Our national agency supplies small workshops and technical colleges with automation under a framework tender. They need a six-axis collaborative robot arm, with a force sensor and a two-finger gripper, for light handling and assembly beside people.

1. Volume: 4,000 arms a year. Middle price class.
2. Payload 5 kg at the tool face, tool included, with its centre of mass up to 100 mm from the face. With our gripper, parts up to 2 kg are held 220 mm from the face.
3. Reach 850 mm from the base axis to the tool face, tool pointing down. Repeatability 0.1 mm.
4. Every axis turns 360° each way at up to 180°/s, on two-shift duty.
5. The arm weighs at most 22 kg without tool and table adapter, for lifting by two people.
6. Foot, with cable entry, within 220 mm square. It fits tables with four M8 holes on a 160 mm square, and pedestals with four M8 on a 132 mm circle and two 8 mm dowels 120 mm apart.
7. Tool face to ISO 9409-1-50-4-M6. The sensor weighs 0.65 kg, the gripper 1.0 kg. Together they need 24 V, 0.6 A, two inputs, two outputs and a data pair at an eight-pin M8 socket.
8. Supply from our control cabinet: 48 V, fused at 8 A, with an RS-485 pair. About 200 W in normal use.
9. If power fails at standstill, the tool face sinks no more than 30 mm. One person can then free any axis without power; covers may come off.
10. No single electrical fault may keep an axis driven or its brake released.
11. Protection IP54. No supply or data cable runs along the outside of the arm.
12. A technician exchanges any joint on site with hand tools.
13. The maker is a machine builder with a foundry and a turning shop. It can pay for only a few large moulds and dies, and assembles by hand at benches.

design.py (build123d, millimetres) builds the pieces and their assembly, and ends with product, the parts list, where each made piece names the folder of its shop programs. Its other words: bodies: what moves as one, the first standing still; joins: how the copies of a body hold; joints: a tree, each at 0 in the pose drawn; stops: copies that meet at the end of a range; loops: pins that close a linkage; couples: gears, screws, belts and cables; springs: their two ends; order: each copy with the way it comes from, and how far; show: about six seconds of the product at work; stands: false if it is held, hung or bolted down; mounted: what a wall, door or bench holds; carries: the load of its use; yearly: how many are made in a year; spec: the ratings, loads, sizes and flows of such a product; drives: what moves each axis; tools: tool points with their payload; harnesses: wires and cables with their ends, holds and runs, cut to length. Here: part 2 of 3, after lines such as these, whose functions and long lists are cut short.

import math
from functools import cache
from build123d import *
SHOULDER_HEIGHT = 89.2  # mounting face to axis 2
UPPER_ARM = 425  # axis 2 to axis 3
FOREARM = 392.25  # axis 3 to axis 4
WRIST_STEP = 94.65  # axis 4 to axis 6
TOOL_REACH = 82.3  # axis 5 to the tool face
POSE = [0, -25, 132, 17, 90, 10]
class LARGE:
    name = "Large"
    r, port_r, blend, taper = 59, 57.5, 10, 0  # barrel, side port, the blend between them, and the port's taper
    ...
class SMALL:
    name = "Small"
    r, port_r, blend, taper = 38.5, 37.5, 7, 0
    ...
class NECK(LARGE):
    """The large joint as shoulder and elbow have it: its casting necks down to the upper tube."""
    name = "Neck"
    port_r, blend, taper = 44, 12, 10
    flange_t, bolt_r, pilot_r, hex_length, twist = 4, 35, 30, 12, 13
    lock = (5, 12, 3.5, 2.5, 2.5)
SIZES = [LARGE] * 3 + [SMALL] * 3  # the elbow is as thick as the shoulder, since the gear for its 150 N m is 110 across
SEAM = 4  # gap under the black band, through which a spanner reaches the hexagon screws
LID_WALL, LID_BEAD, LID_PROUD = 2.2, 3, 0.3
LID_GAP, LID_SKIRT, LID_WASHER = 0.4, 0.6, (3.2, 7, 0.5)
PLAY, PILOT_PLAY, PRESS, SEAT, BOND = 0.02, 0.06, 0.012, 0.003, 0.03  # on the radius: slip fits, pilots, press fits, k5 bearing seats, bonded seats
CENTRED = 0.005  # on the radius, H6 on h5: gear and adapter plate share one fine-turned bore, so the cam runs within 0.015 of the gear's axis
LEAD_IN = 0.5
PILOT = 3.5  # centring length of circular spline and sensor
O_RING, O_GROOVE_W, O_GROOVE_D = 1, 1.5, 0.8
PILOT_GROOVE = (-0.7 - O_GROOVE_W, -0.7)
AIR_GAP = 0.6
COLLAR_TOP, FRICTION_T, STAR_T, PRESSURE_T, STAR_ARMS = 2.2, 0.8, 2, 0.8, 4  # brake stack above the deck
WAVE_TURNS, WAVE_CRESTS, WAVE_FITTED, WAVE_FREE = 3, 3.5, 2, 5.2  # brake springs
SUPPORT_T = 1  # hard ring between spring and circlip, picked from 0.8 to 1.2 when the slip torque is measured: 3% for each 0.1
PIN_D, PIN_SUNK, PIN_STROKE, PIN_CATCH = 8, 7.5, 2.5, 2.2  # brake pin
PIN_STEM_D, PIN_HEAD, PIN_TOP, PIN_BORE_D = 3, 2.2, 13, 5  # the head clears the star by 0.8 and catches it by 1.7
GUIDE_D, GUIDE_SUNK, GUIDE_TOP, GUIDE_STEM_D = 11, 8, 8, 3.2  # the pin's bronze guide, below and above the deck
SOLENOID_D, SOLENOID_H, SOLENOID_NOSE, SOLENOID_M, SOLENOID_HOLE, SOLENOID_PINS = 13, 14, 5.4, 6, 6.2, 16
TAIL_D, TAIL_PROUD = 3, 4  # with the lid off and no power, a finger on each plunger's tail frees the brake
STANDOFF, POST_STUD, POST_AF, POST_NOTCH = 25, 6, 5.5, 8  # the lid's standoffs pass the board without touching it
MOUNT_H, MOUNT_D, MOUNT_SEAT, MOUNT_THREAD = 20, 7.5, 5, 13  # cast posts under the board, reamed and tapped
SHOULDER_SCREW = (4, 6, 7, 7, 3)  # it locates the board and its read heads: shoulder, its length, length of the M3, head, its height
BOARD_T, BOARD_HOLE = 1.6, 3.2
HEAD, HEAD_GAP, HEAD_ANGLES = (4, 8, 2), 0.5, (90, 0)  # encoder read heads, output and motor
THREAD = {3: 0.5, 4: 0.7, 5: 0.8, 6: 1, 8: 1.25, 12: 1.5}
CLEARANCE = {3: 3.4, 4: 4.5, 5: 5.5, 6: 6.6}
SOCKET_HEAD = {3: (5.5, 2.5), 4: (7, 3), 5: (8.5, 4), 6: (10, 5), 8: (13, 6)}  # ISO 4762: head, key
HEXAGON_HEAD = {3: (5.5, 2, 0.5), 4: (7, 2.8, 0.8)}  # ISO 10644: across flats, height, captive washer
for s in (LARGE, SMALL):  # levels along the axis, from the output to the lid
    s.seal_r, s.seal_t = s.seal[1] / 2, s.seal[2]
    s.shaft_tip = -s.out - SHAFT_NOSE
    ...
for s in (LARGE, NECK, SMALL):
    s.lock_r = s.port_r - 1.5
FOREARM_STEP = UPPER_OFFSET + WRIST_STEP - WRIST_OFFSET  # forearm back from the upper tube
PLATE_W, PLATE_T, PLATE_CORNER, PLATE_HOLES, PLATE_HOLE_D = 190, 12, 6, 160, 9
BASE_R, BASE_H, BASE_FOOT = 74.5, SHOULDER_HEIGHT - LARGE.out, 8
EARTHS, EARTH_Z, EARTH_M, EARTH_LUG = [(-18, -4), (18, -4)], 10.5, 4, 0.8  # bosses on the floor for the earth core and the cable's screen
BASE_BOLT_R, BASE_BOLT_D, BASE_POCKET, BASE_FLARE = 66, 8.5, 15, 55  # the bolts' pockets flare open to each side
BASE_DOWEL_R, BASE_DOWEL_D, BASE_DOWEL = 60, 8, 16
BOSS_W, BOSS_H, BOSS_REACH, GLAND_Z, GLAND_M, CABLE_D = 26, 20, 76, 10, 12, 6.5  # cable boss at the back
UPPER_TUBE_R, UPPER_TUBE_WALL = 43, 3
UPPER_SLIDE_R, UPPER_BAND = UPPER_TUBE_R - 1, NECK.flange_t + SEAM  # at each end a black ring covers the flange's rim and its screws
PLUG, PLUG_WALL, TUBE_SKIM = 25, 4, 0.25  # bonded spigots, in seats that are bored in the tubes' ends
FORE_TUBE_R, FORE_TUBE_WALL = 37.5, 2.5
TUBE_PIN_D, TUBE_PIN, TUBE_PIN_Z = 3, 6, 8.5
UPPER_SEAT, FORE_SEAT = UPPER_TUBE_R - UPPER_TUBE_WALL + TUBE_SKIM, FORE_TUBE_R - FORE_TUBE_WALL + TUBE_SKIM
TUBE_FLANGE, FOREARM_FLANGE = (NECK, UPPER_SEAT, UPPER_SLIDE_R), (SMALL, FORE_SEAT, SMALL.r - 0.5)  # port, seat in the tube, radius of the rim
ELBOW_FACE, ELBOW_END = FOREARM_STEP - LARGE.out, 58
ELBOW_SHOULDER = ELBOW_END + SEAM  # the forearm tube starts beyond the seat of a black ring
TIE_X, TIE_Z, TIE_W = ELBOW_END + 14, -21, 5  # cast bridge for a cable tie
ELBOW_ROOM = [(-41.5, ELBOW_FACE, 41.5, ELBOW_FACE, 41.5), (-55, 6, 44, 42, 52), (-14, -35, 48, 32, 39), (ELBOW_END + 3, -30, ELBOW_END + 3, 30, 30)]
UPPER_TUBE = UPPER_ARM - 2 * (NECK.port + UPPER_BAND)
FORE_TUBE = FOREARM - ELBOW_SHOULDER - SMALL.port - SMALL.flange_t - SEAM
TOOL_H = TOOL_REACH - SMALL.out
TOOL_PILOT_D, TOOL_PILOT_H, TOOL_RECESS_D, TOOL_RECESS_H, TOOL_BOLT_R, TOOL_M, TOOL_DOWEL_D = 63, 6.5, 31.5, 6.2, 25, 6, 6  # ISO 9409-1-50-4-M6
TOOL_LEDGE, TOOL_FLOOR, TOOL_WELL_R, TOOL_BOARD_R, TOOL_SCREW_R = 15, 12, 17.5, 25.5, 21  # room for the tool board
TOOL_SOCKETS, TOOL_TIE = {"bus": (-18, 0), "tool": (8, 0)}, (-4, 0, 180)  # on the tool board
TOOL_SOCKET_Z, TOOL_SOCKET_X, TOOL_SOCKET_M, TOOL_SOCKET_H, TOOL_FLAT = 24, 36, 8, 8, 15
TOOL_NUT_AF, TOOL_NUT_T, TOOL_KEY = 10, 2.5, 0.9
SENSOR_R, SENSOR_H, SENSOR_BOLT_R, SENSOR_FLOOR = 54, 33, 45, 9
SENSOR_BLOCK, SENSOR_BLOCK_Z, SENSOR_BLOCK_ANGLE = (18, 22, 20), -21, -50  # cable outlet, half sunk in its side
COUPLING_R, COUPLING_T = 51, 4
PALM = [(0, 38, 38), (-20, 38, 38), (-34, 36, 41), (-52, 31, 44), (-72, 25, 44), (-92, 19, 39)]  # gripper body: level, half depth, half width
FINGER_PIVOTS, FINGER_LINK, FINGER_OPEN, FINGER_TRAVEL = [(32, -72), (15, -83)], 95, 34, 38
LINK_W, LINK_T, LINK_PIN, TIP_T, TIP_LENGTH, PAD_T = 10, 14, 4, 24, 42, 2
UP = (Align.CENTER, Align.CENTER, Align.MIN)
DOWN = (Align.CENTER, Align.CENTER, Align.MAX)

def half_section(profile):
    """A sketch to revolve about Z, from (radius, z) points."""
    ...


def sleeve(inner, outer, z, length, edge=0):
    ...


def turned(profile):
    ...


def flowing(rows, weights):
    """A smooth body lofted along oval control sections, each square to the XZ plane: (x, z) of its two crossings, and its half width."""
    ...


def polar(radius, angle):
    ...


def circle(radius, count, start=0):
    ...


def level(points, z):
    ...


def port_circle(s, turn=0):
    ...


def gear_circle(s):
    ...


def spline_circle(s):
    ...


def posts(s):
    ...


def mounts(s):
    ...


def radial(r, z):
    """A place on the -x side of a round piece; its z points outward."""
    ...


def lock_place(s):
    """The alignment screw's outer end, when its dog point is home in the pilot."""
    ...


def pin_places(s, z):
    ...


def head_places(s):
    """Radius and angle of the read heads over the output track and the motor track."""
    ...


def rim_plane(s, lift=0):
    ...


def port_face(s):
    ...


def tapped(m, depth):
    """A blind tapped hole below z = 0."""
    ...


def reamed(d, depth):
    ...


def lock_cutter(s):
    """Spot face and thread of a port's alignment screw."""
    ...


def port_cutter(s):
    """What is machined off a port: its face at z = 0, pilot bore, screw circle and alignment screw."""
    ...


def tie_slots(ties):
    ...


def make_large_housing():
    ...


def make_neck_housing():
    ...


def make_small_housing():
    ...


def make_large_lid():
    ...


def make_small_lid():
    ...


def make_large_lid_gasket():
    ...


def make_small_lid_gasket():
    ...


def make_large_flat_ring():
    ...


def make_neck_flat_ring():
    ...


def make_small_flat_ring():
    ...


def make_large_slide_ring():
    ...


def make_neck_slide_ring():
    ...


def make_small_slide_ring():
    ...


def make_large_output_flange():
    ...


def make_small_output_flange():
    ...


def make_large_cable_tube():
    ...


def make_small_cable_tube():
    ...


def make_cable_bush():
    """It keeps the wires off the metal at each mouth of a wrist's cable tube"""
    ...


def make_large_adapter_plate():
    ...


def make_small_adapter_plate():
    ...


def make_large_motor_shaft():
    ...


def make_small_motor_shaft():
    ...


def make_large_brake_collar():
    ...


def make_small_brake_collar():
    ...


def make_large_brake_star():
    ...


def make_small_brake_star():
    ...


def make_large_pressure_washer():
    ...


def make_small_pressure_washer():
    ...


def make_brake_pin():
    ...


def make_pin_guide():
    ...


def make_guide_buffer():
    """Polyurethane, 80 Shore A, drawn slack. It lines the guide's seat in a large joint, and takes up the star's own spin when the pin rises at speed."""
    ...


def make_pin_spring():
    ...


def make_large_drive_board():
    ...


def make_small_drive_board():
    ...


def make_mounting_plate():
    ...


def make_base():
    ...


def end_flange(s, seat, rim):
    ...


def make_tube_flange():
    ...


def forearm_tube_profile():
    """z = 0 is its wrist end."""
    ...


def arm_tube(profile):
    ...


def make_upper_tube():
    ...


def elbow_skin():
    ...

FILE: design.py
@cache
def elbow_room():
    """The sand core, with a print beyond each end"""
    with BuildPart() as room:
        add(flowing(ELBOW_ROOM, [1] * 4))
        with Locations((0, 0, ELBOW_FACE - 1)):
            Cylinder(LARGE.pilot_r - 1, 25, align=UP)
        with Locations(Pos(ELBOW_END + 2, 0, 0) * Rot(0, 90, 0)):
            Cylinder(FORE_TUBE_R - FORE_TUBE_WALL - PLUG_WALL, SEAM + PLUG + 20, align=UP)
        with BuildSketch(Plane.XZ):
            with Locations((TIE_X, TIE_Z - 8)):
                RectangleRounded(18, 16, 3)
            with Locations((TIE_X, TIE_Z - 6.5)):
                SlotOverall(9, TIE_W, mode=Mode.SUBTRACT)
        extrude(amount=TIE_W / 2, both=True, mode=Mode.SUBTRACT)
    return room.part


def make_elbow_adapter():
    plug = FORE_SEAT - 2 * BOND
    with BuildPart() as piece:
        add(elbow_skin())
        add(elbow_room(), mode=Mode.SUBTRACT)
        with Locations((0, 0, ELBOW_FACE)):
            add(port_cutter(LARGE), rotation=(0, 0, 180), mode=Mode.SUBTRACT)
        with Locations(Pos(ELBOW_SHOULDER, 0, 0) * Rot(0, 90, 0)):
            add(turned([(plug, 0), (SMALL.slide_r, 0), (SMALL.slide_r, -SEAM), (plug + 5, -SEAM), (plug + 5, PLUG + 5), (0, PLUG + 5), (0, PLUG), (plug, PLUG, 1)]), mode=Mode.SUBTRACT)
        with Locations((ELBOW_SHOULDER + TUBE_PIN_Z, 0, FORE_SEAT)):
            Cylinder(TUBE_PIN_D / 2, TUBE_PIN, align=DOWN, mode=Mode.SUBTRACT)
    return piece.part


def make_forearm_tube():
    return arm_tube(forearm_tube_profile())


def make_forearm_flange():
    return end_flange(*FOREARM_FLANGE)


def tool_flange_profile():
    """z = 0 is the tool face, ISO 9409-1-50-4-M6."""
    return [(TOOL_RECESS_D / 2, 0, LEAD_IN), (TOOL_PILOT_D / 2, 0, LEAD_IN), (TOOL_PILOT_D / 2, TOOL_PILOT_H), (SMALL.port_r, TOOL_PILOT_H, 2), (SMALL.port_r, TOOL_H, 0.3),
            (SMALL.pilot_r, TOOL_H, LEAD_IN), (SMALL.pilot_r, TOOL_LEDGE), (TOOL_WELL_R, TOOL_LEDGE), (TOOL_WELL_R, TOOL_FLOOR), (0, TOOL_FLOOR),
            (0, TOOL_RECESS_H), (TOOL_RECESS_D / 2, TOOL_RECESS_H)]


def tool_socket_place():
    return Pos(TOOL_SOCKET_X, 0, TOOL_SOCKET_Z) * Rot(0, 90, 0)


def make_tool_flange():
    with BuildPart() as piece:
        revolve(half_section(tool_flange_profile()), Axis.Z)
        with Locations(*level(port_circle(SMALL), TOOL_H)):
            add(tapped(SMALL.m, SMALL.thread_depth), mode=Mode.SUBTRACT)
        with Locations(*level(circle(TOOL_SCREW_R, 2, 90), TOOL_LEDGE)):
            add(tapped(3, 6), mode=Mode.SUBTRACT)
        with Locations(*circle(TOOL_BOLT_R, 4, 45)):
            add(tapped(TOOL_M, 9), rotation=(180, 0, 0), mode=Mode.SUBTRACT)
        with Locations((TOOL_BOLT_R, 0)):
            add(reamed(TOOL_DOWEL_D, TOOL_RECESS_H), rotation=(180, 0, 0), mode=Mode.SUBTRACT)
        with Locations(tool_socket_place()):  # flat and M8 x 0.5 for the tool socket
            Box(TOOL_FLAT, SMALL.port_r, 3, align=UP, mode=Mode.SUBTRACT)
            Cylinder(TOOL_SOCKET_M / 2, 12, align=DOWN, mode=Mode.SUBTRACT)
        with Locations((0, 0, TOOL_H)):
            add(lock_cutter(SMALL), mode=Mode.SUBTRACT)
    return piece.part


def make_tool_board():
    with BuildPart() as piece:
        Cylinder(TOOL_BOARD_R, BOARD_T, align=UP)
        extrude(tie_slots([TOOL_TIE]), amount=BOARD_T, mode=Mode.SUBTRACT)
        with Locations(*circle(TOOL_SCREW_R, 2, 90)):
            Hole(BOARD_HOLE / 2)
    return piece.part


# ---------------------------------------------------------------- bought: strain wave unit, motor, encoders, solenoid
def roller_track(s, room):
    r, z, half = s.spline_r - 0.5, s.race_z + s.race_t / 2 - 1, s.roller / 2 + room
    return [(r - half * 0.3, z), (r + 1, z - half), (r + 1 + half, z), (r + 1, z + half)]


def gear_outer_ring(s):
    with BuildPart() as piece:
        revolve(half_section(sleeve(s.spline_r + 0.6, s.gear_r, s.race_z, s.race_t, 0.3)), Axis.Z)
        revolve(half_section(roller_track(s, 0)), Axis.Z)  # the crossed rollers
        with Locations(*level(gear_circle(s), s.race_z)):
            Hole(CLEARANCE[s.m] / 2)
    return piece.part


def gear_circular_spline(s):
    """The rigid toothed ring, with the inner ring of the output bearing."""
    joint, top = s.spline_z + s.spline_t, s.race_z + s.race_t - 1
    with BuildPart() as piece:
        revolve(half_section([(s.pitch_r + 0.4, s.spline_z), (s.spline_r, s.spline_z, LEAD_IN), (s.spline_r, joint), (s.spline_r + 0.5, joint),
                              (s.spline_r + 0.5, top), (s.pitch_r + 1.4, top), (s.pitch_r + 1.4, joint), (s.pitch_r + 0.4, joint)]), Axis.Z)
        revolve(half_section(roller_track(s, 0.07)), Axis.Z, mode=Mode.SUBTRACT)
        with Locations(*level(spline_circle(s), s.spline_z)):
            Cylinder(s.m / 2, s.spline_screw - s.web + 1.5, align=UP, mode=Mode.SUBTRACT)
    return piece.part


def gear_flexspline(s):
    inner, outer, brim, under = s.pitch_r - 0.3, s.pitch_r + 0.3, s.spline_r + 2, s.plate_z - s.hat_t
    with BuildPart() as piece:
        revolve(half_section([(inner, s.spline_z), (outer, s.spline_z), (outer, under + 1), (brim, under + 1), (brim, under), (s.gear_r, under),
                              (s.gear_r, s.plate_z), (brim, s.plate_z), (brim, under + 1.6), (inner, under + 1.6)]), Axis.Z)
        with Locations(*level(gear_circle(s), s.plate_z)):
            Hole(CLEARANCE[s.m] / 2)
    return piece.part


def gear_wave_generator(s):
    """The cam in its thin ball bearing."""
    outer, ball = s.pitch_r - 0.35, 0.45 * s.cam_t
    with BuildPart() as piece:
        with BuildSketch(Plane.XY.offset(s.spline_z)) as bore:
            Circle(s.nose_r)
            Rectangle(s.nose_flats, 2 * s.nose_r + 1, mode=Mode.INTERSECT)
        revolve(half_section(sleeve(0, outer, s.spline_z, s.cam_t)), Axis.Z)
        extrude(bore.sketch, amount=s.cam_t, mode=Mode.SUBTRACT)
        for z in (s.spline_z, s.spline_z + s.cam_t - 1.5):
            revolve(half_section(sleeve(outer - 1 - ball, outer - 1, z, 1.5)), Axis.Z, mode=Mode.SUBTRACT)
    return piece.part


def motor_stator(s):
    top = s.stack_z + s.stack
    return turned([(s.gap_r, s.stack_z - s.winding, 1), (s.winding_r, s.stack_z - s.winding, 1), (s.winding_r, s.stack_z), (s.stator_r, s.stack_z),
                   (s.stator_r, top), (s.winding_r, top), (s.winding_r, top + s.winding, 1), (s.gap_r, top + s.winding, 1)])


def motor_rotor(s):
    with BuildPart() as piece:
        with BuildSketch(Plane.XY.offset(s.stack_z)):
            Circle(s.gap_r - AIR_GAP)
            Circle(s.rotor_bore_r, mode=Mode.SUBTRACT)
            with PolarLocations(s.gap_r - AIR_GAP, 20):  # gaps between the magnets
                Rectangle(3.6, 0.8, mode=Mode.SUBTRACT)
        extrude(amount=s.stack)
    return piece.part


def motor_encoder_ring(s):
    foot, inner, outer = s.shaft_end - 3, s.track_r + HEAD_GAP, s.track_r + HEAD_GAP + HEAD[0]
    return turned([(s.shaft_r + BOND, foot, 0.3), (s.shaft_r + 2, foot), (s.shaft_r + 2, s.shaft_end - 1), (outer, s.shaft_end - 1), (outer, s.track_z), (inner, s.track_z),
                   (inner, s.shaft_end + 0.7), (s.tube_bearing[1] / 2 - 0.5, s.shaft_end + 0.7), (s.tube_bearing[1] / 2 - 0.5, s.shaft_end), (s.shaft_r + BOND, s.shaft_end)])


def output_encoder_ring(s):
    return turned([(s.tube_r + BOND, s.shaft_end), (s.tube_r + 0.8, s.shaft_end), (s.tube_r + 0.8, s.shaft_end + 1.3), (s.track_r, s.shaft_end + 1.3),
                   (s.track_r, s.track_z), (s.tube_r + BOND, s.track_z)])


def make_read_head():
    with BuildPart() as piece:
        Box(*HEAD, align=DOWN)
    return piece.part


def make_solenoid():
    """A tubular push solenoid that stands on the board, with a threaded nose and two solder pins."""
    with BuildPart() as piece:
        revolve(half_section([(1.05, -SOLENOID_NOSE), (SOLENOID_M / 2, -SOLENOID_NOSE), (SOLENOID_M / 2, 0), (SOLENOID_D / 2, 0), (SOLENOID_D / 2, SOLENOID_H, 1),
                              (TAIL_D / 2 + 0.05, SOLENOID_H), (TAIL_D / 2 + 0.05, 10.5 + PIN_STROKE), (2.3, 10.5 + PIN_STROKE), (2.3, 3), (1.05, 3)]), Axis.Z)
        with Locations(*level(circle(SOLENOID_PINS / 2 - 0.75, 2, 90), 0)):
            Box(2, 3.5, 2, align=UP)
        with Locations(*circle(SOLENOID_PINS / 2, 2, 90)):
            Cylinder(0.4, 2.6, align=DOWN)
    return piece.part


def make_solenoid_plunger():
    tip, tail = PIN_TOP - MOUNT_H - BOARD_T, SOLENOID_H + TAIL_PROUD - PIN_STROKE
    return turned([(0, tip), (1, tip), (1, 3), (2.25, 3), (2.25, 10), (TAIL_D / 2, 10), (TAIL_D / 2, tail, 0.3), (0, tail)])


# ---------------------------------------------------------------- bought: standard parts
@cache
def bearing_rings(bore, outside, width):
    """The inner ring with its raceway, and the outer ring with balls and shields."""
    ring = 0.16 * (outside - bore)
    inner, outer = bore / 2 + ring, outside / 2 - ring
    race = [(inner, 0.3 * width), (inner - 0.35 * ring, width / 2), (inner, 0.7 * width)]
    balls = [(r + 0.03, z) for r, z in [(inner, 0.3), *race, (inner, width - 0.3)]]
    return (turned([(bore / 2, width), (bore / 2, 0), (inner, 0), *race, (inner, width)]),
            turned([(outer, 0.3), (outer, 0), (outside / 2, 0, 0.25), (outside / 2, width, 0.25), (outer, width), (outer, width - 0.3), *balls[::-1]]))


def lip_seal(bore, outside, width):
    """Its open side, at z = 0, faces the grease."""
    shaft, seat = bore / 2, outside / 2
    return turned([(shaft - 0.05, 1), (shaft + 1.2, 0.5), (shaft + 1.6, width - 1.2), (seat - 1.2, width - 1.2), (seat - 1.2, 0),
                   (seat + 0.05, 0), (seat + 0.05, width, 0.4), (shaft + 0.6, width)])


def o_ring(bore):
    with BuildPart() as piece:
        Torus((bore + O_RING) / 2, O_RING / 2)
    return piece.part


@cache
def pilot_o_ring(s):
    return o_ring(2 * s.pilot_r - O_GROOVE_D - O_RING)


def wave_washer(bore, outside, sheet, height):
    wave = (height - sheet) / 2
    rims = [Edge.make_spline([(*polar(d / 2, a), wave + wave * math.cos(math.radians(3 * a))) for a in range(0, 360, 10)], periodic=True) for d in (bore, outside)]
    with BuildPart() as piece:
        extrude(Face.make_surface_from_curves(*rims), amount=sheet, dir=(0, 0, 1))
    return piece.part


def wave_spring(bore, outside, sheet, height):
    """Flat wire, coiled on edge so that the turns meet crest to crest."""
    halves, pitch = round(2 * WAVE_CRESTS), height / WAVE_TURNS
    peaks = [k // halves * pitch + k % 2 * (pitch - sheet - 0.02) for k in range(halves * WAVE_TURNS)]
    levels = [low + (high - low) * (1 - math.cos(math.pi * step / 5)) / 2 for low, high in zip(peaks, peaks[1:]) for step in range(5)]
    rims = [Edge.make_spline([(*polar(d / 2, 72 * k / halves), z) for k, z in enumerate(levels)], parameters=range(len(levels))) for d in (bore, outside)]
    with BuildPart() as piece:
        extrude(Face.make_surface_from_curves(*rims), amount=sheet, dir=(0, 0, 1))
    return piece.part


def wave_force(bore, outside, sheet, _):
    """Newtons at the fitted height."""
    rate = 206000 * (outside - bore) / 2 * sheet**3 * WAVE_CRESTS**4 / (3.88 * ((outside + bore) / 2) ** 3 * WAVE_TURNS) * outside / bore
    return rate * (WAVE_FREE - WAVE_FITTED)


def support_ring(s):
    return turned(sleeve(s.shaft_r + BOND, s.friction_r, 0, SUPPORT_T))


def circlip(groove, thickness, width, lug, gap):
    with BuildPart() as piece:
        with BuildSketch():
            with Locations((0, 0.2 * width)):
                Circle(groove / 2 + 0.8 * width)
            with Locations((0, -groove / 2)):
                RectangleRounded(gap + 1.6 * lug, 1.5 * lug, 1)
            Circle(groove / 2 - 0.1, mode=Mode.SUBTRACT)  # it springs onto the groove
            Rectangle(gap, groove, align=(Align.CENTER, Align.MAX), mode=Mode.SUBTRACT)
            with Locations(*[(side * (gap / 2 + 0.4 * lug), -groove / 2 - 0.3 * lug) for side in (-1, 1)]):
                Circle(0.2 * lug, mode=Mode.SUBTRACT)
        extrude(amount=thickness)
    return piece.part


def shank(m, length):
    return [(0, -length), (m / 2, -length, 0.1 * m), (m / 2, 0)]


@cache
def socket_screw(m, length):
    head, key = SOCKET_HEAD[m]
    with BuildPart() as piece:
        revolve(half_section(shank(m, length) + [(head / 2, 0), (head / 2, m, 0.1 * m), (0, m)]), Axis.Z)
        with BuildSketch(Plane.XY.offset(m)):
            RegularPolygon(key / 2, 6, major_radius=False)
        extrude(amount=-0.55 * m, mode=Mode.SUBTRACT)
    return piece.part


@cache
def hexagon_screw(m, length):
    flats, height, washer = HEXAGON_HEAD[m]
    with BuildPart() as piece:
        with BuildSketch(Plane.XY.offset(washer)):
            RegularPolygon(flats / 2, 6, major_radius=False)
        extrude(amount=height)
        revolve(half_section(shank(m, length - washer) + [(m, 0), (m, washer), (0, washer)]), Axis.Z)
    return piece.part


@cache
def pan_screw(length=6):
    """ISO 7045 M3."""
    with BuildPart() as piece:
        revolve(half_section(shank(3, length) + [(2.8, 0), (2.8, 2.4), (0, 2.4)]), Axis.Z)
        fillet(piece.edges().filter_by(GeomType.CIRCLE).sort_by(Axis.Z)[-1], 1.3)
        with Locations((0, 0, 2.4)):
            Box(2.8, 0.7, 2.6, mode=Mode.SUBTRACT)
            Box(0.7, 2.8, 2.6, mode=Mode.SUBTRACT)
    return piece.part


def dog_screw(m, length, dog, dog_length, key):
    with BuildPart() as piece:
        revolve(half_section([(0, -length), (dog / 2, -length, 0.2), (dog / 2, dog_length - length), (m / 2, dog_length - length + (m - dog) / 2), (m / 2, 0, 0.1 * m), (0, 0)]), Axis.Z)
        with BuildSketch():
            RegularPolygon(key / 2, 6, major_radius=False)
        extrude(amount=-key, mode=Mode.SUBTRACT)
    return piece.part


def make_board_screw():
    d, shoulder, thread, head, height = SHOULDER_SCREW
    with BuildPart() as piece:
        revolve(half_section(shank(3, thread) + [(d / 2 - CENTRED, 0, 0.1), (d / 2 - CENTRED, shoulder), (head / 2, shoulder), (head / 2, shoulder + height, 0.3), (0, shoulder + height)]), Axis.Z)
        with BuildSketch(Plane.XY.offset(shoulder + height)):
            RegularPolygon(1, 6, major_radius=False)
        extrude(amount=-height / 2, mode=Mode.SUBTRACT)
    return piece.part


def make_lid_washer():
    bore, outside, thickness = LID_WASHER
    return turned(sleeve(bore / 2, outside / 2, 0, thickness))


def standoff(length):
    with BuildPart() as piece:
        with BuildSketch():
            RegularPolygon(POST_AF / 2, 6, major_radius=False)
        extrude(amount=length)
        Cylinder(1.5, POST_STUD, align=DOWN)
        with Locations((0, 0, length)):
            Hole(1.5, POST_STUD)
    return piece.part


def nut(m, flats, thickness):
    with BuildPart() as piece:
        with BuildSketch():
            RegularPolygon(flats / 2, 6, major_radius=False)
            Circle(m / 2, mode=Mode.SUBTRACT)
        extrude(amount=thickness)
    return piece.part


def make_solenoid_nut():
    return nut(SOLENOID_M, 10, 3.2)


def dowel(d, length):
    return turned([(0, 0), (d / 2, 0, 0.1 * d), (d / 2, length, 0.1 * d), (0, length)])


def make_gland():
    with BuildPart() as piece:
        with BuildSketch():
            RegularPolygon(7.5, 6, major_radius=False)
        extrude(amount=3.5)
        revolve(half_section([(0, -8), (GLAND_M / 2, -8), (GLAND_M / 2, 5.5), (8.4, 5.5), (8.4, 16), (6, 22), (0, 22)]), Axis.Z)
        Hole(CABLE_D / 2)
    return piece.part


def make_tool_socket():
    """Eight-pin M8 panel connector, IEC 61076-2-104. It has no collar: it is turned until its key points to the tool face, +x, and locked by its nut."""
    with BuildPart() as piece:
        revolve(half_section([(0, -6), (TOOL_SOCKET_M / 2, -6), (TOOL_SOCKET_M / 2, TOOL_SOCKET_H, 0.4), (3, TOOL_SOCKET_H), (3, 3), (0, 3)]), Axis.Z)
        with Locations((3, 0, 3)):
            Box(TOOL_KEY, TOOL_KEY, TOOL_SOCKET_H - 3, align=UP)
    return piece.part


def make_tool_socket_nut():
    return nut(TOOL_SOCKET_M, TOOL_NUT_AF, TOOL_NUT_T)


def make_tool_plug():
    """The gripper cable's angled M8 plug; the cable leaves on the side of the key, along +x."""
    with BuildPart() as piece:
        revolve(half_section([(TOOL_SOCKET_M / 2, 3), (5, 3), (5, 12), (4.5, 12), (4.5, 31, 1.5), (0, 31), (0, TOOL_SOCKET_H), (TOOL_SOCKET_M / 2, TOOL_SOCKET_H)]), Axis.Z)
        with Locations(Pos(0, 0, 25.5) * Rot(0, 90, 0)):
            Cone(4, 3.2, 16, align=UP)
    return piece.part


# ---------------------------------------------------------------- bought: force sensor and gripper
def make_force_sensor():
    """Its back, at z = 0, fits ISO 9409-1-50-4-M6."""
    pilot = TOOL_RECESS_D / 2 - PLAY
    with BuildPart() as piece:
        revolve(half_section([(0, -SENSOR_H), (SENSOR_R, -SENSOR_H, 1.5), (SENSOR_R, -9), (SENSOR_R - 2, -9), (SENSOR_R - 2, -7.5), (SENSOR_R, -7.5),
                              (SENSOR_R, 0, 1.5), (pilot, 0), (pilot, PILOT, LEAD_IN), (0, PILOT)]), Axis.Z)
        with Locations(Rot(0, 0, SENSOR_BLOCK_ANGLE) * Pos(SENSOR_R, 0, SENSOR_BLOCK_Z)):
            Box(*SENSOR_BLOCK)
        with Locations(*[place * Rot(180, 0, 0) for place in level(circle(TOOL_BOLT_R, 4, 45), -SENSOR_H)]):
            CounterBoreHole(CLEARANCE[TOOL_M] / 2, 5.5, SENSOR_H - SENSOR_FLOOR)
        with Locations((TOOL_BOLT_R, 0)):
            Hole(TOOL_DOWEL_D / 2 + PLAY, 7)
        with Locations(*level(circle(SENSOR_BOLT_R, 4, 45), -SENSOR_H)):
            Cylinder(2.5, 10, align=UP, mode=Mode.SUBTRACT)
    return piece.part


def make_gripper_body():
    with BuildPart() as piece:
        for z, depth, width in PALM:
            with BuildSketch(Plane.XY.offset(z)):
                RectangleRounded(2 * depth, 2 * width, depth - 1)
        loft()
        Cylinder(COUPLING_R, COUPLING_T, align=DOWN)
        with Locations(*circle(SENSOR_BOLT_R, 4, 45)):
            Hole(CLEARANCE[5] / 2)
        with Locations((0, 0, FINGER_PIVOTS[0][1] + LINK_W)):
            Box(LINK_T + 0.2, 2 * COUPLING_R, FINGER_LINK, align=DOWN, mode=Mode.SUBTRACT)
        with Locations(*[Pos(0, side * y, z) * Rot(0, 90, 0) for y, z in FINGER_PIVOTS for side in (1, -1)]):
            Cylinder(LINK_PIN / 2, LINK_T + 2)
    return piece.part

def make_finger_link():
    with BuildPart() as piece:
        with BuildSketch(Plane.YZ):
            with Locations((0, -FINGER_LINK / 2)):
                SlotCenterToCenter(FINGER_LINK, LINK_W, rotation=90)
            with Locations((0, 0), (0, -FINGER_LINK)):
                Circle(LINK_PIN / 2 + 0.03, mode=Mode.SUBTRACT)
        extrude(amount=LINK_T / 2, both=True)
    return piece.part


def make_fingertip():
    """Its origin is the inner link's pin."""
    y, z = (a - b for a, b in zip(*FINGER_PIVOTS))
    with BuildPart() as piece:
        with BuildSketch(Plane.YZ) as side:
            Polygon((-6, 6), (-6, -TIP_LENGTH), (1, -TIP_LENGTH), (7, -10), (y + 7, z - 3), (y + 3, z + 7), align=None)
            fillet(side.vertices(), 2)
        extrude(amount=TIP_T / 2, both=True)
        with Locations((0, 0, -LINK_W / 2 - 1)):
            Box(LINK_T + 0.2, FINGER_LINK, FINGER_LINK, align=UP, mode=Mode.SUBTRACT)
        with Locations(Rot(0, 90, 0), Pos(0, y, z) * Rot(0, 90, 0)):
            Cylinder(LINK_PIN / 2, LINK_T + 2)
    return piece.part


def make_finger_pad():
    with BuildPart() as piece:
        with Locations((0, -6 - PAD_T / 2, 2 - TIP_LENGTH)):
            Box(TIP_T, PAD_T, TIP_LENGTH - 10, align=UP)
    return piece.part


# ---------------------------------------------------------------- frames
# JOINT[k] carries the housing of axis k + 1, OUTPUT[k] its output flange.
NEXT_WRIST = Pos(0, 0, -WRIST_STEP) * Rot(0, -90, 0) * Rot(180, 0, 0)
BASE = Pos(0, 0, PLATE_T)
OUTPUT = [BASE * Pos(0, 0, SHOULDER_HEIGHT)]
JOINT = [OUTPUT[0] * Rot(0, 0, POSE[0])]
OUTPUT.append(JOINT[0] * port_face(LARGE) * Pos(0, 0, LARGE.out))
JOINT.append(OUTPUT[1] * Rot(0, 0, POSE[1]))
JOINT.append(JOINT[1] * Pos(UPPER_ARM, 0, 0) * Rot(0, 0, 180))
OUTPUT.append(JOINT[2] * Rot(0, 0, POSE[2]))
ELBOW = OUTPUT[2] * Pos(0, 0, -FOREARM_STEP) * Rot(0, 0, 180)
JOINT.append(ELBOW * Pos(FOREARM, 0, 0) * Rot(0, 180, 0))
for k in (3, 4):
    OUTPUT.append(JOINT[k] * Rot(0, 0, POSE[k]))
    JOINT.append(OUTPUT[k] * NEXT_WRIST)
OUTPUT.append(JOINT[5] * Rot(0, 0, POSE[5] - 180))
FLANGE = [frame * Pos(0, 0, -s.out) for frame, s in zip(OUTPUT, SIZES)]  # output faces
TUBE_ENDS = [JOINT[k] * port_face(NECK) for k in (1, 2)]
FOREARM_END = JOINT[3] * port_face(SMALL)
LARGE.ports, NECK.ports, SMALL.ports = FLANGE[:3], TUBE_ENDS, FLANGE[3:] + [FOREARM_END]
UPPER_START, FORE_START = TUBE_ENDS[0] * Pos(0, 0, UPPER_BAND), FOREARM_END * Pos(0, 0, SMALL.flange_t + SEAM)
TOOL = OUTPUT[5] * Pos(0, 0, -TOOL_REACH)
GRIPPER = TOOL * Pos(0, 0, -SENSOR_H)
FINGERS = [GRIPPER, GRIPPER * Rot(0, 0, 180)]
LINKS = [side * Pos(0, y, z) * Rot(FINGER_OPEN, 0, 0) for side in FINGERS for y, z in FINGER_PIVOTS]
TIPS = [link * Pos(0, 0, -FINGER_LINK) * Rot(-FINGER_OPEN, 0, 0) for link in LINKS[1::2]]
GLAND = BASE * Pos(0, BOSS_REACH, GLAND_Z) * Rot(-90, 0, 0)


def fitted(s, piece, *places, on=JOINT):
    """Copies of a piece in every joint of one size."""
    return [frame * place * piece for frame, size in zip(on, SIZES) if size is s for place in places or [Pos()]]


def fitted_to(frames, place, piece):
    return [frame * place * piece for frame in frames]


def everywhere(piece, places):
    """Copies of a piece that both sizes share; places(size) says where."""
    return [frame * place * piece for frame, size in zip(JOINT, SIZES) for place in places(size)]


def at(z):
    return Pos(0, 0, z)


if __name__ == "__main__":
    FLIP = Rot(180, 0, 0)
    tube_flange, finger_link, fingertip, finger_pad = make_tube_flange(), make_finger_link(), make_fingertip(), make_finger_pad()
    assembly = Compound(children=[
        Pos() * make_mounting_plate(),  # Mounting plate-1
        BASE * make_base(),  # Base-1
        *[BASE * p * socket_screw(8, 18) for p in level(circle(BASE_BOLT_R, 4, 45), BASE_FOOT)],  # Base bolt
        *[BASE * p * dowel(BASE_DOWEL_D, BASE_DOWEL) for p in level(circle(BASE_DOWEL_R, 2), -BASE_DOWEL / 2)],  # Base dowel
        *[BASE * p * socket_screw(EARTH_M, 6) for p in level(EARTHS, EARTH_Z + EARTH_LUG)],  # Earth screw
        GLAND * make_gland(),  # Gland-1
        JOINT[0] * make_large_housing(),  # Large housing-1
        *fitted_to(JOINT[1:3], Pos(), make_neck_housing()),  # Neck housing
        *fitted(LARGE, make_large_lid()),  # Large lid
        *fitted(LARGE, make_large_lid_gasket(), rim_plane(LARGE).location),  # Large lid gasket
        *fitted(LARGE, make_large_slide_ring(), at(LARGE.mouth - SEAM)),  # Large slide ring
        *fitted(LARGE, make_large_flat_ring(), at(LARGE.mouth - SEAM)),  # Large flat ring
        *fitted(LARGE, make_large_output_flange(), on=FLANGE),  # Large output flange
        *fitted(LARGE, make_large_cable_tube(), on=FLANGE),  # Large cable tube
        *fitted(LARGE, hexagon_screw(LARGE.m, LARGE.hex_length), *level(port_circle(LARGE), LARGE.flange_t), on=FLANGE),  # Large joint screw
        *fitted(LARGE, socket_screw(LARGE.m, LARGE.spline_screw), *[p * FLIP for p in level(spline_circle(LARGE), 0)], on=FLANGE),  # Large output screw
        *fitted(LARGE, o_ring(2 * LARGE.spline_r + O_GROOVE_D - O_RING), at(LARGE.web + 0.7 + O_GROOVE_W / 2), on=FLANGE),  # Large output O-ring
        *[face * at(sum(PILOT_GROOVE) / 2) * pilot_o_ring(LARGE) for face in LARGE.ports],  # Large pilot O-ring
        *fitted_to(LARGE.ports, lock_place(LARGE), dog_screw(*LARGE.lock)),  # Large alignment screw
        *fitted(LARGE, gear_circular_spline(LARGE), on=OUTPUT),  # Large circular spline
        *fitted(LARGE, gear_outer_ring(LARGE)),  # Large output bearing
        *fitted(LARGE, gear_flexspline(LARGE)),  # Large flexspline
        *fitted(LARGE, gear_wave_generator(LARGE)),  # Large wave generator
        *fitted(LARGE, socket_screw(LARGE.m, LARGE.gear_screw), *[p * FLIP for p in level(gear_circle(LARGE), LARGE.race_z)]),  # Large gear screw
        *fitted(LARGE, make_large_adapter_plate()),  # Large adapter plate
        *fitted(LARGE, o_ring(2 * LARGE.groove_r - O_RING), at(LARGE.plate_z + O_GROOVE_D / 2), at(LARGE.shelf_z - O_GROOVE_D / 2)),  # Large plate O-ring
        *fitted(LARGE, lip_seal(*LARGE.seal), at(LARGE.seal_z)),  # Large shaft seal
        *fitted(LARGE, lip_seal(*LARGE.inner_seal), at(LARGE.web - 1) * FLIP, on=FLANGE),  # Large inner seal
        *fitted(LARGE, motor_stator(LARGE)),  # Large stator
        *fitted(LARGE, motor_rotor(LARGE)),  # Large rotor
        *fitted(LARGE, make_large_motor_shaft()),  # Large motor shaft
        *fitted(LARGE, bearing_rings(*LARGE.bearing)[0], at(LARGE.front_z), at(LARGE.rear_z)),  # Large bearing inner ring
        *fitted(LARGE, bearing_rings(*LARGE.bearing)[1], at(LARGE.front_z), at(LARGE.rear_z)),  # Large bearing outer ring
        *fitted(LARGE, wave_washer(*LARGE.bearing_spring), at(LARGE.rear_z + LARGE.bearing[2])),  # Large bearing spring
        *fitted(LARGE, bearing_rings(*LARGE.tube_bearing)[0], at(LARGE.shaft_end - LARGE.tube_bearing[2])),  # Large tube bearing inner ring
        *fitted(LARGE, bearing_rings(*LARGE.tube_bearing)[1], at(LARGE.shaft_end - LARGE.tube_bearing[2])),  # Large tube bearing outer ring
        *fitted(LARGE, make_large_brake_collar()),  # Large brake collar
        *fitted(LARGE, turned(sleeve(LARGE.shaft_r + 0.05, LARGE.friction_r, 0, FRICTION_T)), at(LARGE.star_z - FRICTION_T), at(LARGE.star_z + STAR_T)),  # Large friction washer
        *fitted(LARGE, make_large_brake_star(), at(LARGE.star_z) * Rot(0, 0, 180 / STAR_ARMS)),  # Large brake star
        *fitted(LARGE, make_large_pressure_washer(), at(LARGE.pressure_z)),  # Large pressure washer
        *fitted(LARGE, wave_spring(*LARGE.brake_spring), at(LARGE.support_z - LARGE.brake_spring[3])),  # Large brake spring
        *fitted(LARGE, support_ring(LARGE), at(LARGE.support_z)),  # Large support ring
        *fitted(LARGE, circlip(*LARGE.clip), at(LARGE.clip_z)),  # Large circlip
        *fitted(LARGE, motor_encoder_ring(LARGE)),  # Large motor encoder ring
        *fitted(LARGE, output_encoder_ring(LARGE), on=OUTPUT),  # Large output encoder ring
        *fitted(LARGE, make_large_drive_board(), at(LARGE.board_z)),  # Large drive board
        *fitted(SMALL, make_small_housing()),  # Small housing
        *fitted(SMALL, make_small_lid()),  # Small lid
        *fitted(SMALL, make_small_lid_gasket(), rim_plane(SMALL).location),  # Small lid gasket
        *fitted(SMALL, make_small_slide_ring(), at(SMALL.mouth - SEAM)),  # Small slide ring
        *fitted(SMALL, make_small_flat_ring(), at(SMALL.mouth - SEAM)),  # Small flat ring
        *fitted(SMALL, make_small_output_flange(), on=FLANGE),  # Small output flange
        *fitted(SMALL, make_small_cable_tube(), on=FLANGE),  # Small cable tube
        *fitted(SMALL, make_cable_bush(), at(-SMALL.hub_t) * FLIP, at(SMALL.out + SMALL.track_z), on=FLANGE),  # Cable bush
        *fitted(SMALL, hexagon_screw(SMALL.m, SMALL.hex_length), *level(port_circle(SMALL), SMALL.flange_t), on=FLANGE),  # Small joint screw
        *fitted(SMALL, socket_screw(SMALL.m, SMALL.spline_screw), *[p * FLIP for p in level(spline_circle(SMALL), 0)], on=FLANGE),  # Small output screw
        *fitted(SMALL, o_ring(2 * SMALL.spline_r + O_GROOVE_D - O_RING), at(SMALL.web + 0.7 + O_GROOVE_W / 2), on=FLANGE),  # Small output O-ring
        *[face * at(sum(PILOT_GROOVE) / 2) * pilot_o_ring(SMALL) for face in SMALL.ports],  # Small pilot O-ring
        *fitted_to(SMALL.ports, lock_place(SMALL), dog_screw(*SMALL.lock)),  # Small alignment screw
        *fitted(SMALL, gear_circular_spline(SMALL), on=OUTPUT),  # Small circular spline
        *fitted(SMALL, gear_outer_ring(SMALL)),  # Small output bearing
        *fitted(SMALL, gear_flexspline(SMALL)),  # Small flexspline
        *fitted(SMALL, gear_wave_generator(SMALL)),  # Small wave generator
        *fitted(SMALL, socket_screw(SMALL.m, SMALL.gear_screw), *[p * FLIP for p in level(gear_circle(SMALL), SMALL.race_z)]),  # Small gear screw
        *fitted(SMALL, make_small_adapter_plate()),  # Small adapter plate
        *fitted(SMALL, o_ring(2 * SMALL.groove_r - O_RING), at(SMALL.plate_z + O_GROOVE_D / 2), at(SMALL.shelf_z - O_GROOVE_D / 2)),  # Small plate O-ring
        *fitted(SMALL, lip_seal(*SMALL.seal), at(SMALL.seal_z)),  # Small shaft seal
        *fitted(SMALL, lip_seal(*SMALL.inner_seal), at(SMALL.web - 1) * FLIP, on=FLANGE),  # Small inner seal
        *fitted(SMALL, motor_stator(SMALL)),  # Small stator
        *fitted(SMALL, motor_rotor(SMALL)),  # Small rotor
        *fitted(SMALL, make_small_motor_shaft()),  # Small motor shaft
        *fitted(SMALL, bearing_rings(*SMALL.bearing)[0], at(SMALL.front_z), at(SMALL.rear_z)),  # Small bearing inner ring
        *fitted(SMALL, bearing_rings(*SMALL.bearing)[1], at(SMALL.front_z), at(SMALL.rear_z)),  # Small bearing outer ring
        *fitted(SMALL, wave_washer(*SMALL.bearing_spring), at(SMALL.rear_z + SMALL.bearing[2])),  # Small bearing spring
        *fitted(SMALL, bearing_rings(*SMALL.tube_bearing)[0], at(SMALL.shaft_end - SMALL.tube_bearing[2])),  # Small tube bearing inner ring
        *fitted(SMALL, bearing_rings(*SMALL.tube_bearing)[1], at(SMALL.shaft_end - SMALL.tube_bearing[2])),  # Small tube bearing outer ring
        *fitted(SMALL, make_small_brake_collar()),  # Small brake collar
        *fitted(SMALL, turned(sleeve(SMALL.shaft_r + 0.05, SMALL.friction_r, 0, FRICTION_T)), at(SMALL.star_z - FRICTION_T), at(SMALL.star_z + STAR_T)),  # Small friction washer
        *fitted(SMALL, make_small_brake_star(), at(SMALL.star_z) * Rot(0, 0, SMALL.pin_angles[0])),  # Small brake star
        *fitted(SMALL, make_small_pressure_washer(), at(SMALL.pressure_z)),  # Small pressure washer
        *fitted(SMALL, wave_spring(*SMALL.brake_spring), at(SMALL.support_z - SMALL.brake_spring[3])),  # Small brake spring
        *fitted(SMALL, support_ring(SMALL), at(SMALL.support_z)),  # Small support ring
        *fitted(SMALL, circlip(*SMALL.clip), at(SMALL.clip_z)),  # Small circlip
        *fitted(SMALL, motor_encoder_ring(SMALL)),  # Small motor encoder ring
        *fitted(SMALL, output_encoder_ring(SMALL), on=OUTPUT),  # Small output encoder ring
        *fitted(SMALL, make_small_drive_board(), at(SMALL.board_z)),  # Small drive board
        *everywhere(make_brake_pin(), lambda s: pin_places(s, s.deck - PIN_SUNK)),  # Brake pin
        *everywhere(make_pin_spring(), lambda s: pin_places(s, s.deck - GUIDE_SUNK)),  # Pin spring
        *everywhere(make_pin_guide(), lambda s: pin_places(s, s.deck)),  # Pin guide
        *fitted(LARGE, make_guide_buffer(), *pin_places(LARGE, LARGE.deck)),  # Guide buffer
        *everywhere(make_solenoid(), lambda s: pin_places(s, s.board_z + BOARD_T)),  # Solenoid
        *everywhere(make_solenoid_plunger(), lambda s: pin_places(s, s.board_z + BOARD_T)),  # Solenoid plunger
        *everywhere(make_solenoid_nut(), lambda s: [p * FLIP for p in pin_places(s, s.board_z)]),  # Solenoid nut
        *everywhere(make_read_head(), lambda s: [Rot(0, 0, angle) * Pos(r, 0, s.board_z) for r, angle in head_places(s)]),  # Read head
        *everywhere(make_board_screw(), lambda s: level(mounts(s), s.board_z + BOARD_T - SHOULDER_SCREW[1])),  # Board screw
        *everywhere(standoff(STANDOFF), lambda s: level(posts(s), s.post_z)),  # Lid standoff
        *everywhere(make_lid_washer(), lambda s: level(posts(s), s.post_top + LID_WALL)),  # Lid washer
        *everywhere(pan_screw(), lambda s: level(posts(s), s.post_top + LID_WALL + LID_WASHER[2])),  # Lid screw
        *[end * tube_flange for end in TUBE_ENDS],  # Tube flange
        *[end * p * hexagon_screw(NECK.m, NECK.hex_length) for end in TUBE_ENDS for p in level(port_circle(NECK), NECK.flange_t)],  # Tube screw
        *fitted_to(TUBE_ENDS, at(sum(PILOT_GROOVE) / 2), pilot_o_ring(NECK)),  # Neck pilot O-ring
        *fitted_to(TUBE_ENDS, lock_place(NECK), dog_screw(*NECK.lock)),  # Neck alignment screw
        *fitted_to(TUBE_ENDS, at(NECK.flange_t), make_neck_slide_ring()),  # Neck slide ring
        *fitted_to(TUBE_ENDS, Pos(), make_neck_flat_ring()),  # Neck flat ring
        UPPER_START * make_upper_tube(),  # Upper tube-1
        *fitted_to([UPPER_START * at(z) for z in (TUBE_PIN_Z, UPPER_TUBE - TUBE_PIN_Z)], radial(UPPER_TUBE_R - TUBE_PIN, 0), dowel(TUBE_PIN_D, TUBE_PIN)),  # Tube pin
        ELBOW * make_elbow_adapter(),  # Elbow adapter-1
        FORE_START * make_forearm_tube(),  # Forearm tube-1
        FOREARM_END * make_forearm_flange(),  # Forearm flange-1
        *fitted_to([FORE_START * at(z) for z in (TUBE_PIN_Z, FORE_TUBE - TUBE_PIN_Z)], radial(FORE_TUBE_R - TUBE_PIN, 0), dowel(TUBE_PIN_D, TUBE_PIN)),  # Forearm pin
        FOREARM_END * at(SMALL.flange_t) * make_small_slide_ring(),  # Small slide ring-4
        FOREARM_END * at(SMALL.flange_t) * make_small_flat_ring(),  # Small flat ring-4
        FORE_START * at(FORE_TUBE) * make_small_flat_ring(),  # Small flat ring-5
        *[FOREARM_END * p * hexagon_screw(SMALL.m, SMALL.hex_length) for p in level(port_circle(SMALL), SMALL.flange_t)],  # Small joint screw
        TOOL * make_tool_flange(),  # Tool flange-1
        TOOL * at(TOOL_LEDGE) * make_tool_board(),  # Tool board-1
        *[TOOL * p * pan_screw() for p in level(circle(TOOL_SCREW_R, 2, 90), TOOL_LEDGE + BOARD_T)],  # Tool board screw
        TOOL * tool_socket_place() * make_tool_socket(),  # Tool socket-1
        TOOL * tool_socket_place() * make_tool_socket_nut(),  # Tool socket nut-1
        TOOL * tool_socket_place() * make_tool_plug(),  # Tool plug-1
        TOOL * Pos(TOOL_BOLT_R, 0, -6) * dowel(TOOL_DOWEL_D, 12),  # Tool dowel-1
        TOOL * make_force_sensor(),  # Force sensor-1
        *[TOOL * p * FLIP * socket_screw(TOOL_M, 16) for p in level(circle(TOOL_BOLT_R, 4, 45), -SENSOR_FLOOR)],  # Sensor screw
        GRIPPER * make_gripper_body(),  # Gripper body-1
        *[GRIPPER * p * FLIP * socket_screw(5, 12) for p in level(circle(SENSOR_BOLT_R, 4, 45), -COUPLING_T)],  # Gripper screw
        *[place * finger_link for place in LINKS],  # Finger link
        *[place * fingertip for place in TIPS],  # Fingertip
        *[place * finger_pad for place in TIPS],  # Finger pad
    ])


# ---------------------------------------------------------------- the product
def point(frame, x=0, y=0, z=0):
    return [round(v, 4) for v in (frame * Pos(x, y, z)).position]


def way(frame, x=0, y=0, z=1):
    return [round(v, 7) for v in (frame * Pos(x, y, z)).position - frame.position]


def numbered(piece, count, batch=0):
    return [f"{piece}-{batch * count + n + 1}" for n in range(count)]


def sized(k, piece, count=1):
    """The copies in joint k of a piece that comes in two sizes."""
    return numbered(f"{SIZES[k].name} {piece}", count, k % 3)


def one(k, piece):
    return sized(k, piece)[0]


def several(k, *pieces):
    return [one(k, piece) for piece in pieces]


def made(name, material, finish, **more):
    return {name: {"folder": name.lower().replace(" ", "_"), "material": material, "finish": finish, **more}}


def bought(what, material, finish, grams, **more):
    return {"bought": what, "material": material, "finish": finish, "grams": grams, **more}


def threads(m, points, start, end, male=False, pitch=None):
    return [{"male": male, "d": m, "pitch": pitch or THREAD[m], "from": [x, y, start], "to": [x, y, end]} for x, y in points]


GREY, BLUE, BRIGHT = "#74726f paint", "#9dbfd4 plastic", "brushed aluminium"
CENTRE = [(0, 0)]


def port_screw(s, grams):
    return bought(f"hexagon head screw M{s.m} x {s.hex_length} with captive washer, ISO 10644, 8.8", "steel", "zinc steel", grams,
                  threads=threads(s.m, CENTRE, 0, HEXAGON_HEAD[s.m][2] - s.hex_length, male=True))


def port_pieces(s, lock_grams):
    return {
        **made(f"{s.name} housing", "aluminium A356", GREY, inside="aluminium"),
        **made(f"{s.name} slide ring", "PTFE", "light grey plastic"),
        **made(f"{s.name} flat ring", "rubber NBR", "black rubber"),
        f"{s.name} alignment screw": bought("hexagon socket set screw M{} x {} with dog point, ISO 4028, 45H".format(*s.lock), "alloy steel", "zinc steel", lock_grams,
                                            threads=threads(s.lock[0], CENTRE, 0, s.lock[3] + 1 - s.lock[1], male=True)),
        f"{s.name} pilot O-ring": {"bought": f"ORING {2 * (s.pilot_r - O_RING):g}x{O_RING}"},
    }


def joint_pieces(s):
    n, pick = s.name, lambda large, small: large if s is LARGE else small
    gear = f"strain wave reducer, hollow hat unit {s.gear} with sealed crossed roller bearing, 100 to 1, {pick(157, 28)} N m peak"
    motor = f"frameless torque motor {2 * s.stator_r} x {s.stack}, bore {2 * s.rotor_bore_r}, " + pick("1.6 N m at 10.5 A, 48 V", "0.25 N m, wound for 2.2 A, 48 V")
    bearing = pick("thin section bearing 30 x 42 x 7, radial, 2.9 kN", "thin section bearing 17 x 26 x 5, radial, 2.1 kN")
    tube_bearing = "thin section bearing {} x {} x {}, radial".format(*s.tube_bearing)
    return {
        **port_pieces(s, pick(1.8, 0.8)),
        **made(f"{n} lid", "PC-ABS", BLUE),
        **made(f"{n} lid gasket", "foam", "black rubber"),
        **made(f"{n} output flange", "aluminium 6061-T6", BRIGHT),
        **made(f"{n} cable tube", "aluminium 6061-T6", "aluminium"),
        **made(f"{n} adapter plate", "aluminium 6061-T6", "aluminium"),
        **made(f"{n} motor shaft", "steel C45", "ground steel"),
        **made(f"{n} brake collar", "free-cutting steel 11SMnPb30", "blackened steel"),
        **made(f"{n} brake star", "steel C45", "blackened steel"),
        **made(f"{n} pressure washer", "spring steel", "blackened steel"),
        **made(f"{n} drive board", "FR4", "green"),
        f"{n} joint screw": port_screw(s, pick(1.9, 0.8)),
        f"{n} output screw": {"bought": f"ISO4762 M{s.m}x{s.spline_screw}"},
        f"{n} gear screw": {"bought": f"ISO4762 M{s.m}x{s.gear_screw}"},
        f"{n} output O-ring": {"bought": f"ORING {2 * s.spline_r:g}x{O_RING}"},
        f"{n} plate O-ring": {"bought": f"ORING {2 * s.groove_r - O_RING:g}x{O_RING}"},
        f"{n} circular spline": bought(gear, "alloy steel", "bright steel", pick(500, 130), threads=threads(s.m, spline_circle(s), s.spline_z, s.spline_screw + 1.5 - s.out)),
        f"{n} output bearing": bought(gear, "bearing steel", "grey steel", pick(555, 190)),
        f"{n} flexspline": bought(gear, "alloy steel", "bright steel", pick(115, 45)),
        f"{n} wave generator": bought(gear, "bearing steel", "ground steel", pick(150, 35)),
        f"{n} stator": bought(motor, "laminated silicon steel and potted copper", "copper", pick(565, 83)),
        f"{n} rotor": bought(motor, "steel ring with neodymium magnets", "nickel", pick(190, 21)),
        f"{n} shaft seal": bought("rotary shaft seal {} x {} x {}, type A, nbr".format(*s.seal), "rubber NBR", "black rubber", pick(8, 2)),
        f"{n} inner seal": bought("rotary shaft seal {} x {} x {}, without spring, nbr".format(*s.inner_seal), "rubber NBR", "black rubber", pick(2.5, 0.8)),
        f"{n} bearing inner ring": bought(bearing, "bearing steel", "ground steel", pick(10, 3)),
        f"{n} bearing outer ring": bought(bearing, "bearing steel", "ground steel", pick(15, 5)),
        f"{n} tube bearing inner ring": bought(tube_bearing, "bearing steel", "ground steel", pick(2.3, 0.6)),
        f"{n} tube bearing outer ring": bought(tube_bearing, "bearing steel", "ground steel", pick(3.6, 0.9)),
        f"{n} bearing spring": bought("wave spring washer {1} x {0} x {2}, ".format(*s.bearing_spring) + pick("free height 4.4, 150 N", "free height 2.9, 50 N"),
                                      "spring steel", "bright steel", pick(1.6, 0.4), flexible=True),
        f"{n} brake spring": bought("crest-to-crest wave spring {1} x {0} x {2}, ".format(*s.brake_spring) + f"free height {WAVE_FREE}, {wave_force(*s.brake_spring):.0f} N at {WAVE_FITTED}",
                                    "spring steel", "bright steel", pick(6.8, 1), flexible=True),
        f"{n} support ring": bought(f"shim ring {s.bearing[0]} x {2 * s.friction_r:g} x {SUPPORT_T}, hardened spring steel, DIN 988", "spring steel", "bright steel", pick(5.3, 1.8)),
        f"{n} friction washer": bought(f"friction disc {s.bearing[0]} x {2 * s.friction_r:g} x {FRICTION_T}, organic lining, friction 0.4 dry on steel",
                                       "phenolic laminate", "dark brown plastic", pick(1, 0.3)),
        f"{n} circlip": bought(f"shaft circlip DIN 471 {s.bearing[0]} x {s.clip[1]}", "spring steel", "blackened spring steel", pick(3.2, 0.8), flexible=True),
        f"{n} motor encoder ring": bought(f"magnetic encoder ring, axial, incremental, bore {s.bearing[0]}", "stainless steel 430", "blackened steel", pick(30, 17)),
        f"{n} output encoder ring": bought(f"magnetic encoder ring, axial, absolute 19 bit, bore {s.tube_bearing[0]}", "stainless steel 430", "blackened steel", pick(13, 6)),
    }


def post(length):
    return bought(f"brass board pillar M3 x {length} with a stud of {POST_STUD}", "brass", "brass", round(0.22 * length, 1),
                  threads=threads(3, CENTRE, 0, -POST_STUD, male=True) + threads(3, CENTRE, length, length - POST_STUD))


SOLENOID = "tubular push solenoid 13 x 14 with tail rod and solder pins, 77 ohm, stroke 2.5, starts with 3.5 N at 48 V (10% duty), holds 5 N at 15 V 3 W"
HAND = "electric two-finger gripper, stroke 120, 24 V, with self-locking worm gear motor and an M8 feed-through socket"
pieces = {
    **made("Mounting plate", "aluminium 6061-T6", "aluminium"),
    **made("Base", "aluminium A356", "aluminium"),
    **joint_pieces(LARGE),
    **joint_pieces(SMALL),
    **port_pieces(NECK, 1.3),
    **made("Brake pin", "steel C45", "blackened steel"),
    **made("Pin spring", "spring steel", "steel"),
    **made("Pin guide", "phosphor bronze", "bronze"),
    **made("Guide buffer", "rubber PU", "black rubber"),
    **made("Cable bush", "acetal (POM)", "white plastic"),
    **made("Tube flange", "aluminium 6061-T6", BRIGHT),
    **made("Upper tube", "aluminium 6063-T6", BRIGHT),
    **made("Elbow adapter", "aluminium A356", GREY),
    **made("Forearm tube", "aluminium 6063-T6", BRIGHT),
    **made("Forearm flange", "aluminium 6061-T6", BRIGHT),
    **made("Tool flange", "aluminium 6061-T6", BRIGHT),
    **made("Tool board", "FR4", "green"),
    "Base bolt": {"bought": "ISO4762 M8x18", "finish": "zinc steel"},
    "Base dowel": {"bought": f"ISO2338 {BASE_DOWEL_D}x{BASE_DOWEL}"},
    "Earth screw": {"bought": "ISO4762 M4x6"},
    "Gland": {"bought": "GLAND M12", "finish": "black plastic"},
    "Solenoid": bought(SOLENOID, "steel and copper", "zinc steel", 12, threads=threads(SOLENOID_M, CENTRE, 0, -SOLENOID_NOSE, male=True, pitch=0.75)),
    "Solenoid plunger": bought(SOLENOID, "steel", "nickel", 1.5),
    "Solenoid nut": {"bought": "ISO4035 M6x0.75"},
    "Read head": bought("magnetic encoder read head 8 x 4, surface mount, 3.3 V, SSI", "epoxy", "black plastic", 0.2),
    "Board screw": bought("shoulder screw 4 x 6, M3, 12.9", "alloy steel", "blackened steel", 1.8, threads=threads(3, CENTRE, 0, -SHOULDER_SCREW[2], male=True)),
    "Lid standoff": post(STANDOFF),
    "Lid washer": {"bought": "NYLON M3"},
    "Lid screw": {"bought": "ISO7045 M3x6", "finish": "stainless steel"},
    "Tube screw": port_screw(NECK, 2.1),
    "Tube pin": {"bought": f"ISO2338 {TUBE_PIN_D}x{TUBE_PIN}"},
    "Forearm pin": {"bought": f"ISO2338 {TUBE_PIN_D}x{TUBE_PIN}"},
    "Tool board screw": {"bought": "ISO7045 M3x6"},
    "Tool socket": bought("M8 panel connector, 8 pins, positionable, with leads", "brass", "nickel", 5,
                          threads=threads(TOOL_SOCKET_M, CENTRE, 3, -6, male=True, pitch=0.5) + threads(TOOL_SOCKET_M, CENTRE, 3, TOOL_SOCKET_H, male=True, pitch=1)),
    "Tool socket nut": bought(f"thin panel nut M8x0.5, hexagon {TOOL_NUT_AF}, {TOOL_NUT_T} thick, brass", "brass", "nickel", 0.8,
                              threads=threads(TOOL_SOCKET_M, CENTRE, 0, TOOL_NUT_T, pitch=0.5)),
    "Tool plug": bought("M8 cable connector, 8 pins, angled", "TPU", "black plastic", 8, threads=threads(TOOL_SOCKET_M, CENTRE, 3, TOOL_SOCKET_H, pitch=1)),
    "Tool dowel": {"bought": "ISO2338 6x12"},
    "Force sensor": bought("six-axis force and torque sensor 108 x 33, 150 N, 24 V 2 W, RS-485, with lead", "aluminium", "polished aluminium", 650,
                           threads=threads(5, circle(SENSOR_BOLT_R, 4, 45), -SENSOR_H, 10 - SENSOR_H)),
    "Sensor screw": {"bought": "ISO4762 M6x16"},
    "Gripper body": bought(HAND, "aluminium", "#2b2b2d paint", 780),
    "Gripper screw": {"bought": "ISO4762 M5x12"},
    "Finger link": bought(HAND, "aluminium", "#1c1c1e paint", 35),
    "Fingertip": bought(HAND, "aluminium", "aluminium", 35),
    "Finger pad": bought(HAND, "silicone", "black rubber", 2),
}

LINK = ["base", "shoulder", "upper arm", "forearm", "wrist link 1", "wrist link 2", "tool"]
HOUSED = [LINK[k] for k in (1, 2, 2, 3, 4, 5)]  # the link that carries each joint's housing
DRIVEN = [LINK[k] for k in (0, 1, 3, 4, 5, 6)]  # and the one on its output flange
CASES = ["Large housing-1", *numbered("Neck housing", 2), *numbered("Small housing", 3)]
FOREARM_SCREWS = numbered("Small joint screw", SMALL.screws, 3)
PORT_SCREWS = [sized(1, "joint screw", LARGE.screws), *[numbered("Tube screw", NECK.screws, end) for end in (0, 1)], FOREARM_SCREWS,
               *[sized(k, "joint screw", SMALL.screws) for k in (3, 4)]]  # in the port of each housing
bodies = {name: [] for name in LINK}
bodies["upper arm"] += ["Upper tube-1", *numbered("Tube flange", 2), *numbered("Tube pin", 2), *numbered("Tube screw", 2 * NECK.screws),
                        *[copy for piece in ("pilot O-ring", "alignment screw", "slide ring", "flat ring") for copy in numbered(f"Neck {piece}", 2)]]
bodies["forearm"] += ["Elbow adapter-1", "Forearm tube-1", "Forearm flange-1", *numbered("Forearm pin", 2), "Small slide ring-4", "Small flat ring-4",
                      "Small flat ring-5", "Small pilot O-ring-4", "Small alignment screw-4", *FOREARM_SCREWS]
bodies["tool"] += ["Tool flange-1", "Tool board-1", *numbered("Tool board screw", 2), "Tool socket-1", "Tool socket nut-1", "Tool plug-1", "Tool dowel-1", "Force sensor-1",
                   *numbered("Sensor screw", 4), "Gripper body-1", *numbered("Gripper screw", 4)]
# Dowels are a light drive fit, m6 in H7, with retaining compound, and the arm tubes' flat rings are stretched on
# The tool socket and the gear, output, joint, tube and alignment screws take thread locker, which seals them too: M4 at 3 N m, M3 at 1.3 N m.
# A port holds 275 N m by friction and 150 more on its dog point (neck: 190 and 100; small: 65 and 50); a brake stop puts 250 through it (small: 40).
joins = [*[[pin, "Mounting plate-1", "press"] for pin in numbered("Base dowel", 2)], *[[end, "Upper tube-1", "glue"] for end in numbered("Tube flange", 2)],
         ["Forearm tube-1", "Elbow adapter-1", "glue"], ["Forearm flange-1", "Forearm tube-1", "glue"], ["Forearm pin-1", "Forearm flange-1", "press"],
         ["Forearm pin-2", "Elbow adapter-1", "press"], *[[f"Tube pin-{n}", f"Tube flange-{n}", "press"] for n in (1, 2)],
         ["Small slide ring-4", "Forearm tube-1", "press"], ["Small flat ring-4", "Small slide ring-4", "press"], ["Small flat ring-5", "Elbow adapter-1", "press"],
         *[[f"Neck slide ring-{n}", "Upper tube-1", "press"] for n in (1, 2)], *[[f"Neck flat ring-{n}", f"Tube flange-{n}", "press"] for n in (1, 2)],
         ["Tool dowel-1", "Tool flange-1", "press"]]
joints, inner_joints, couples, stops, springs, drives, order = [], [], [], [], [], [], []
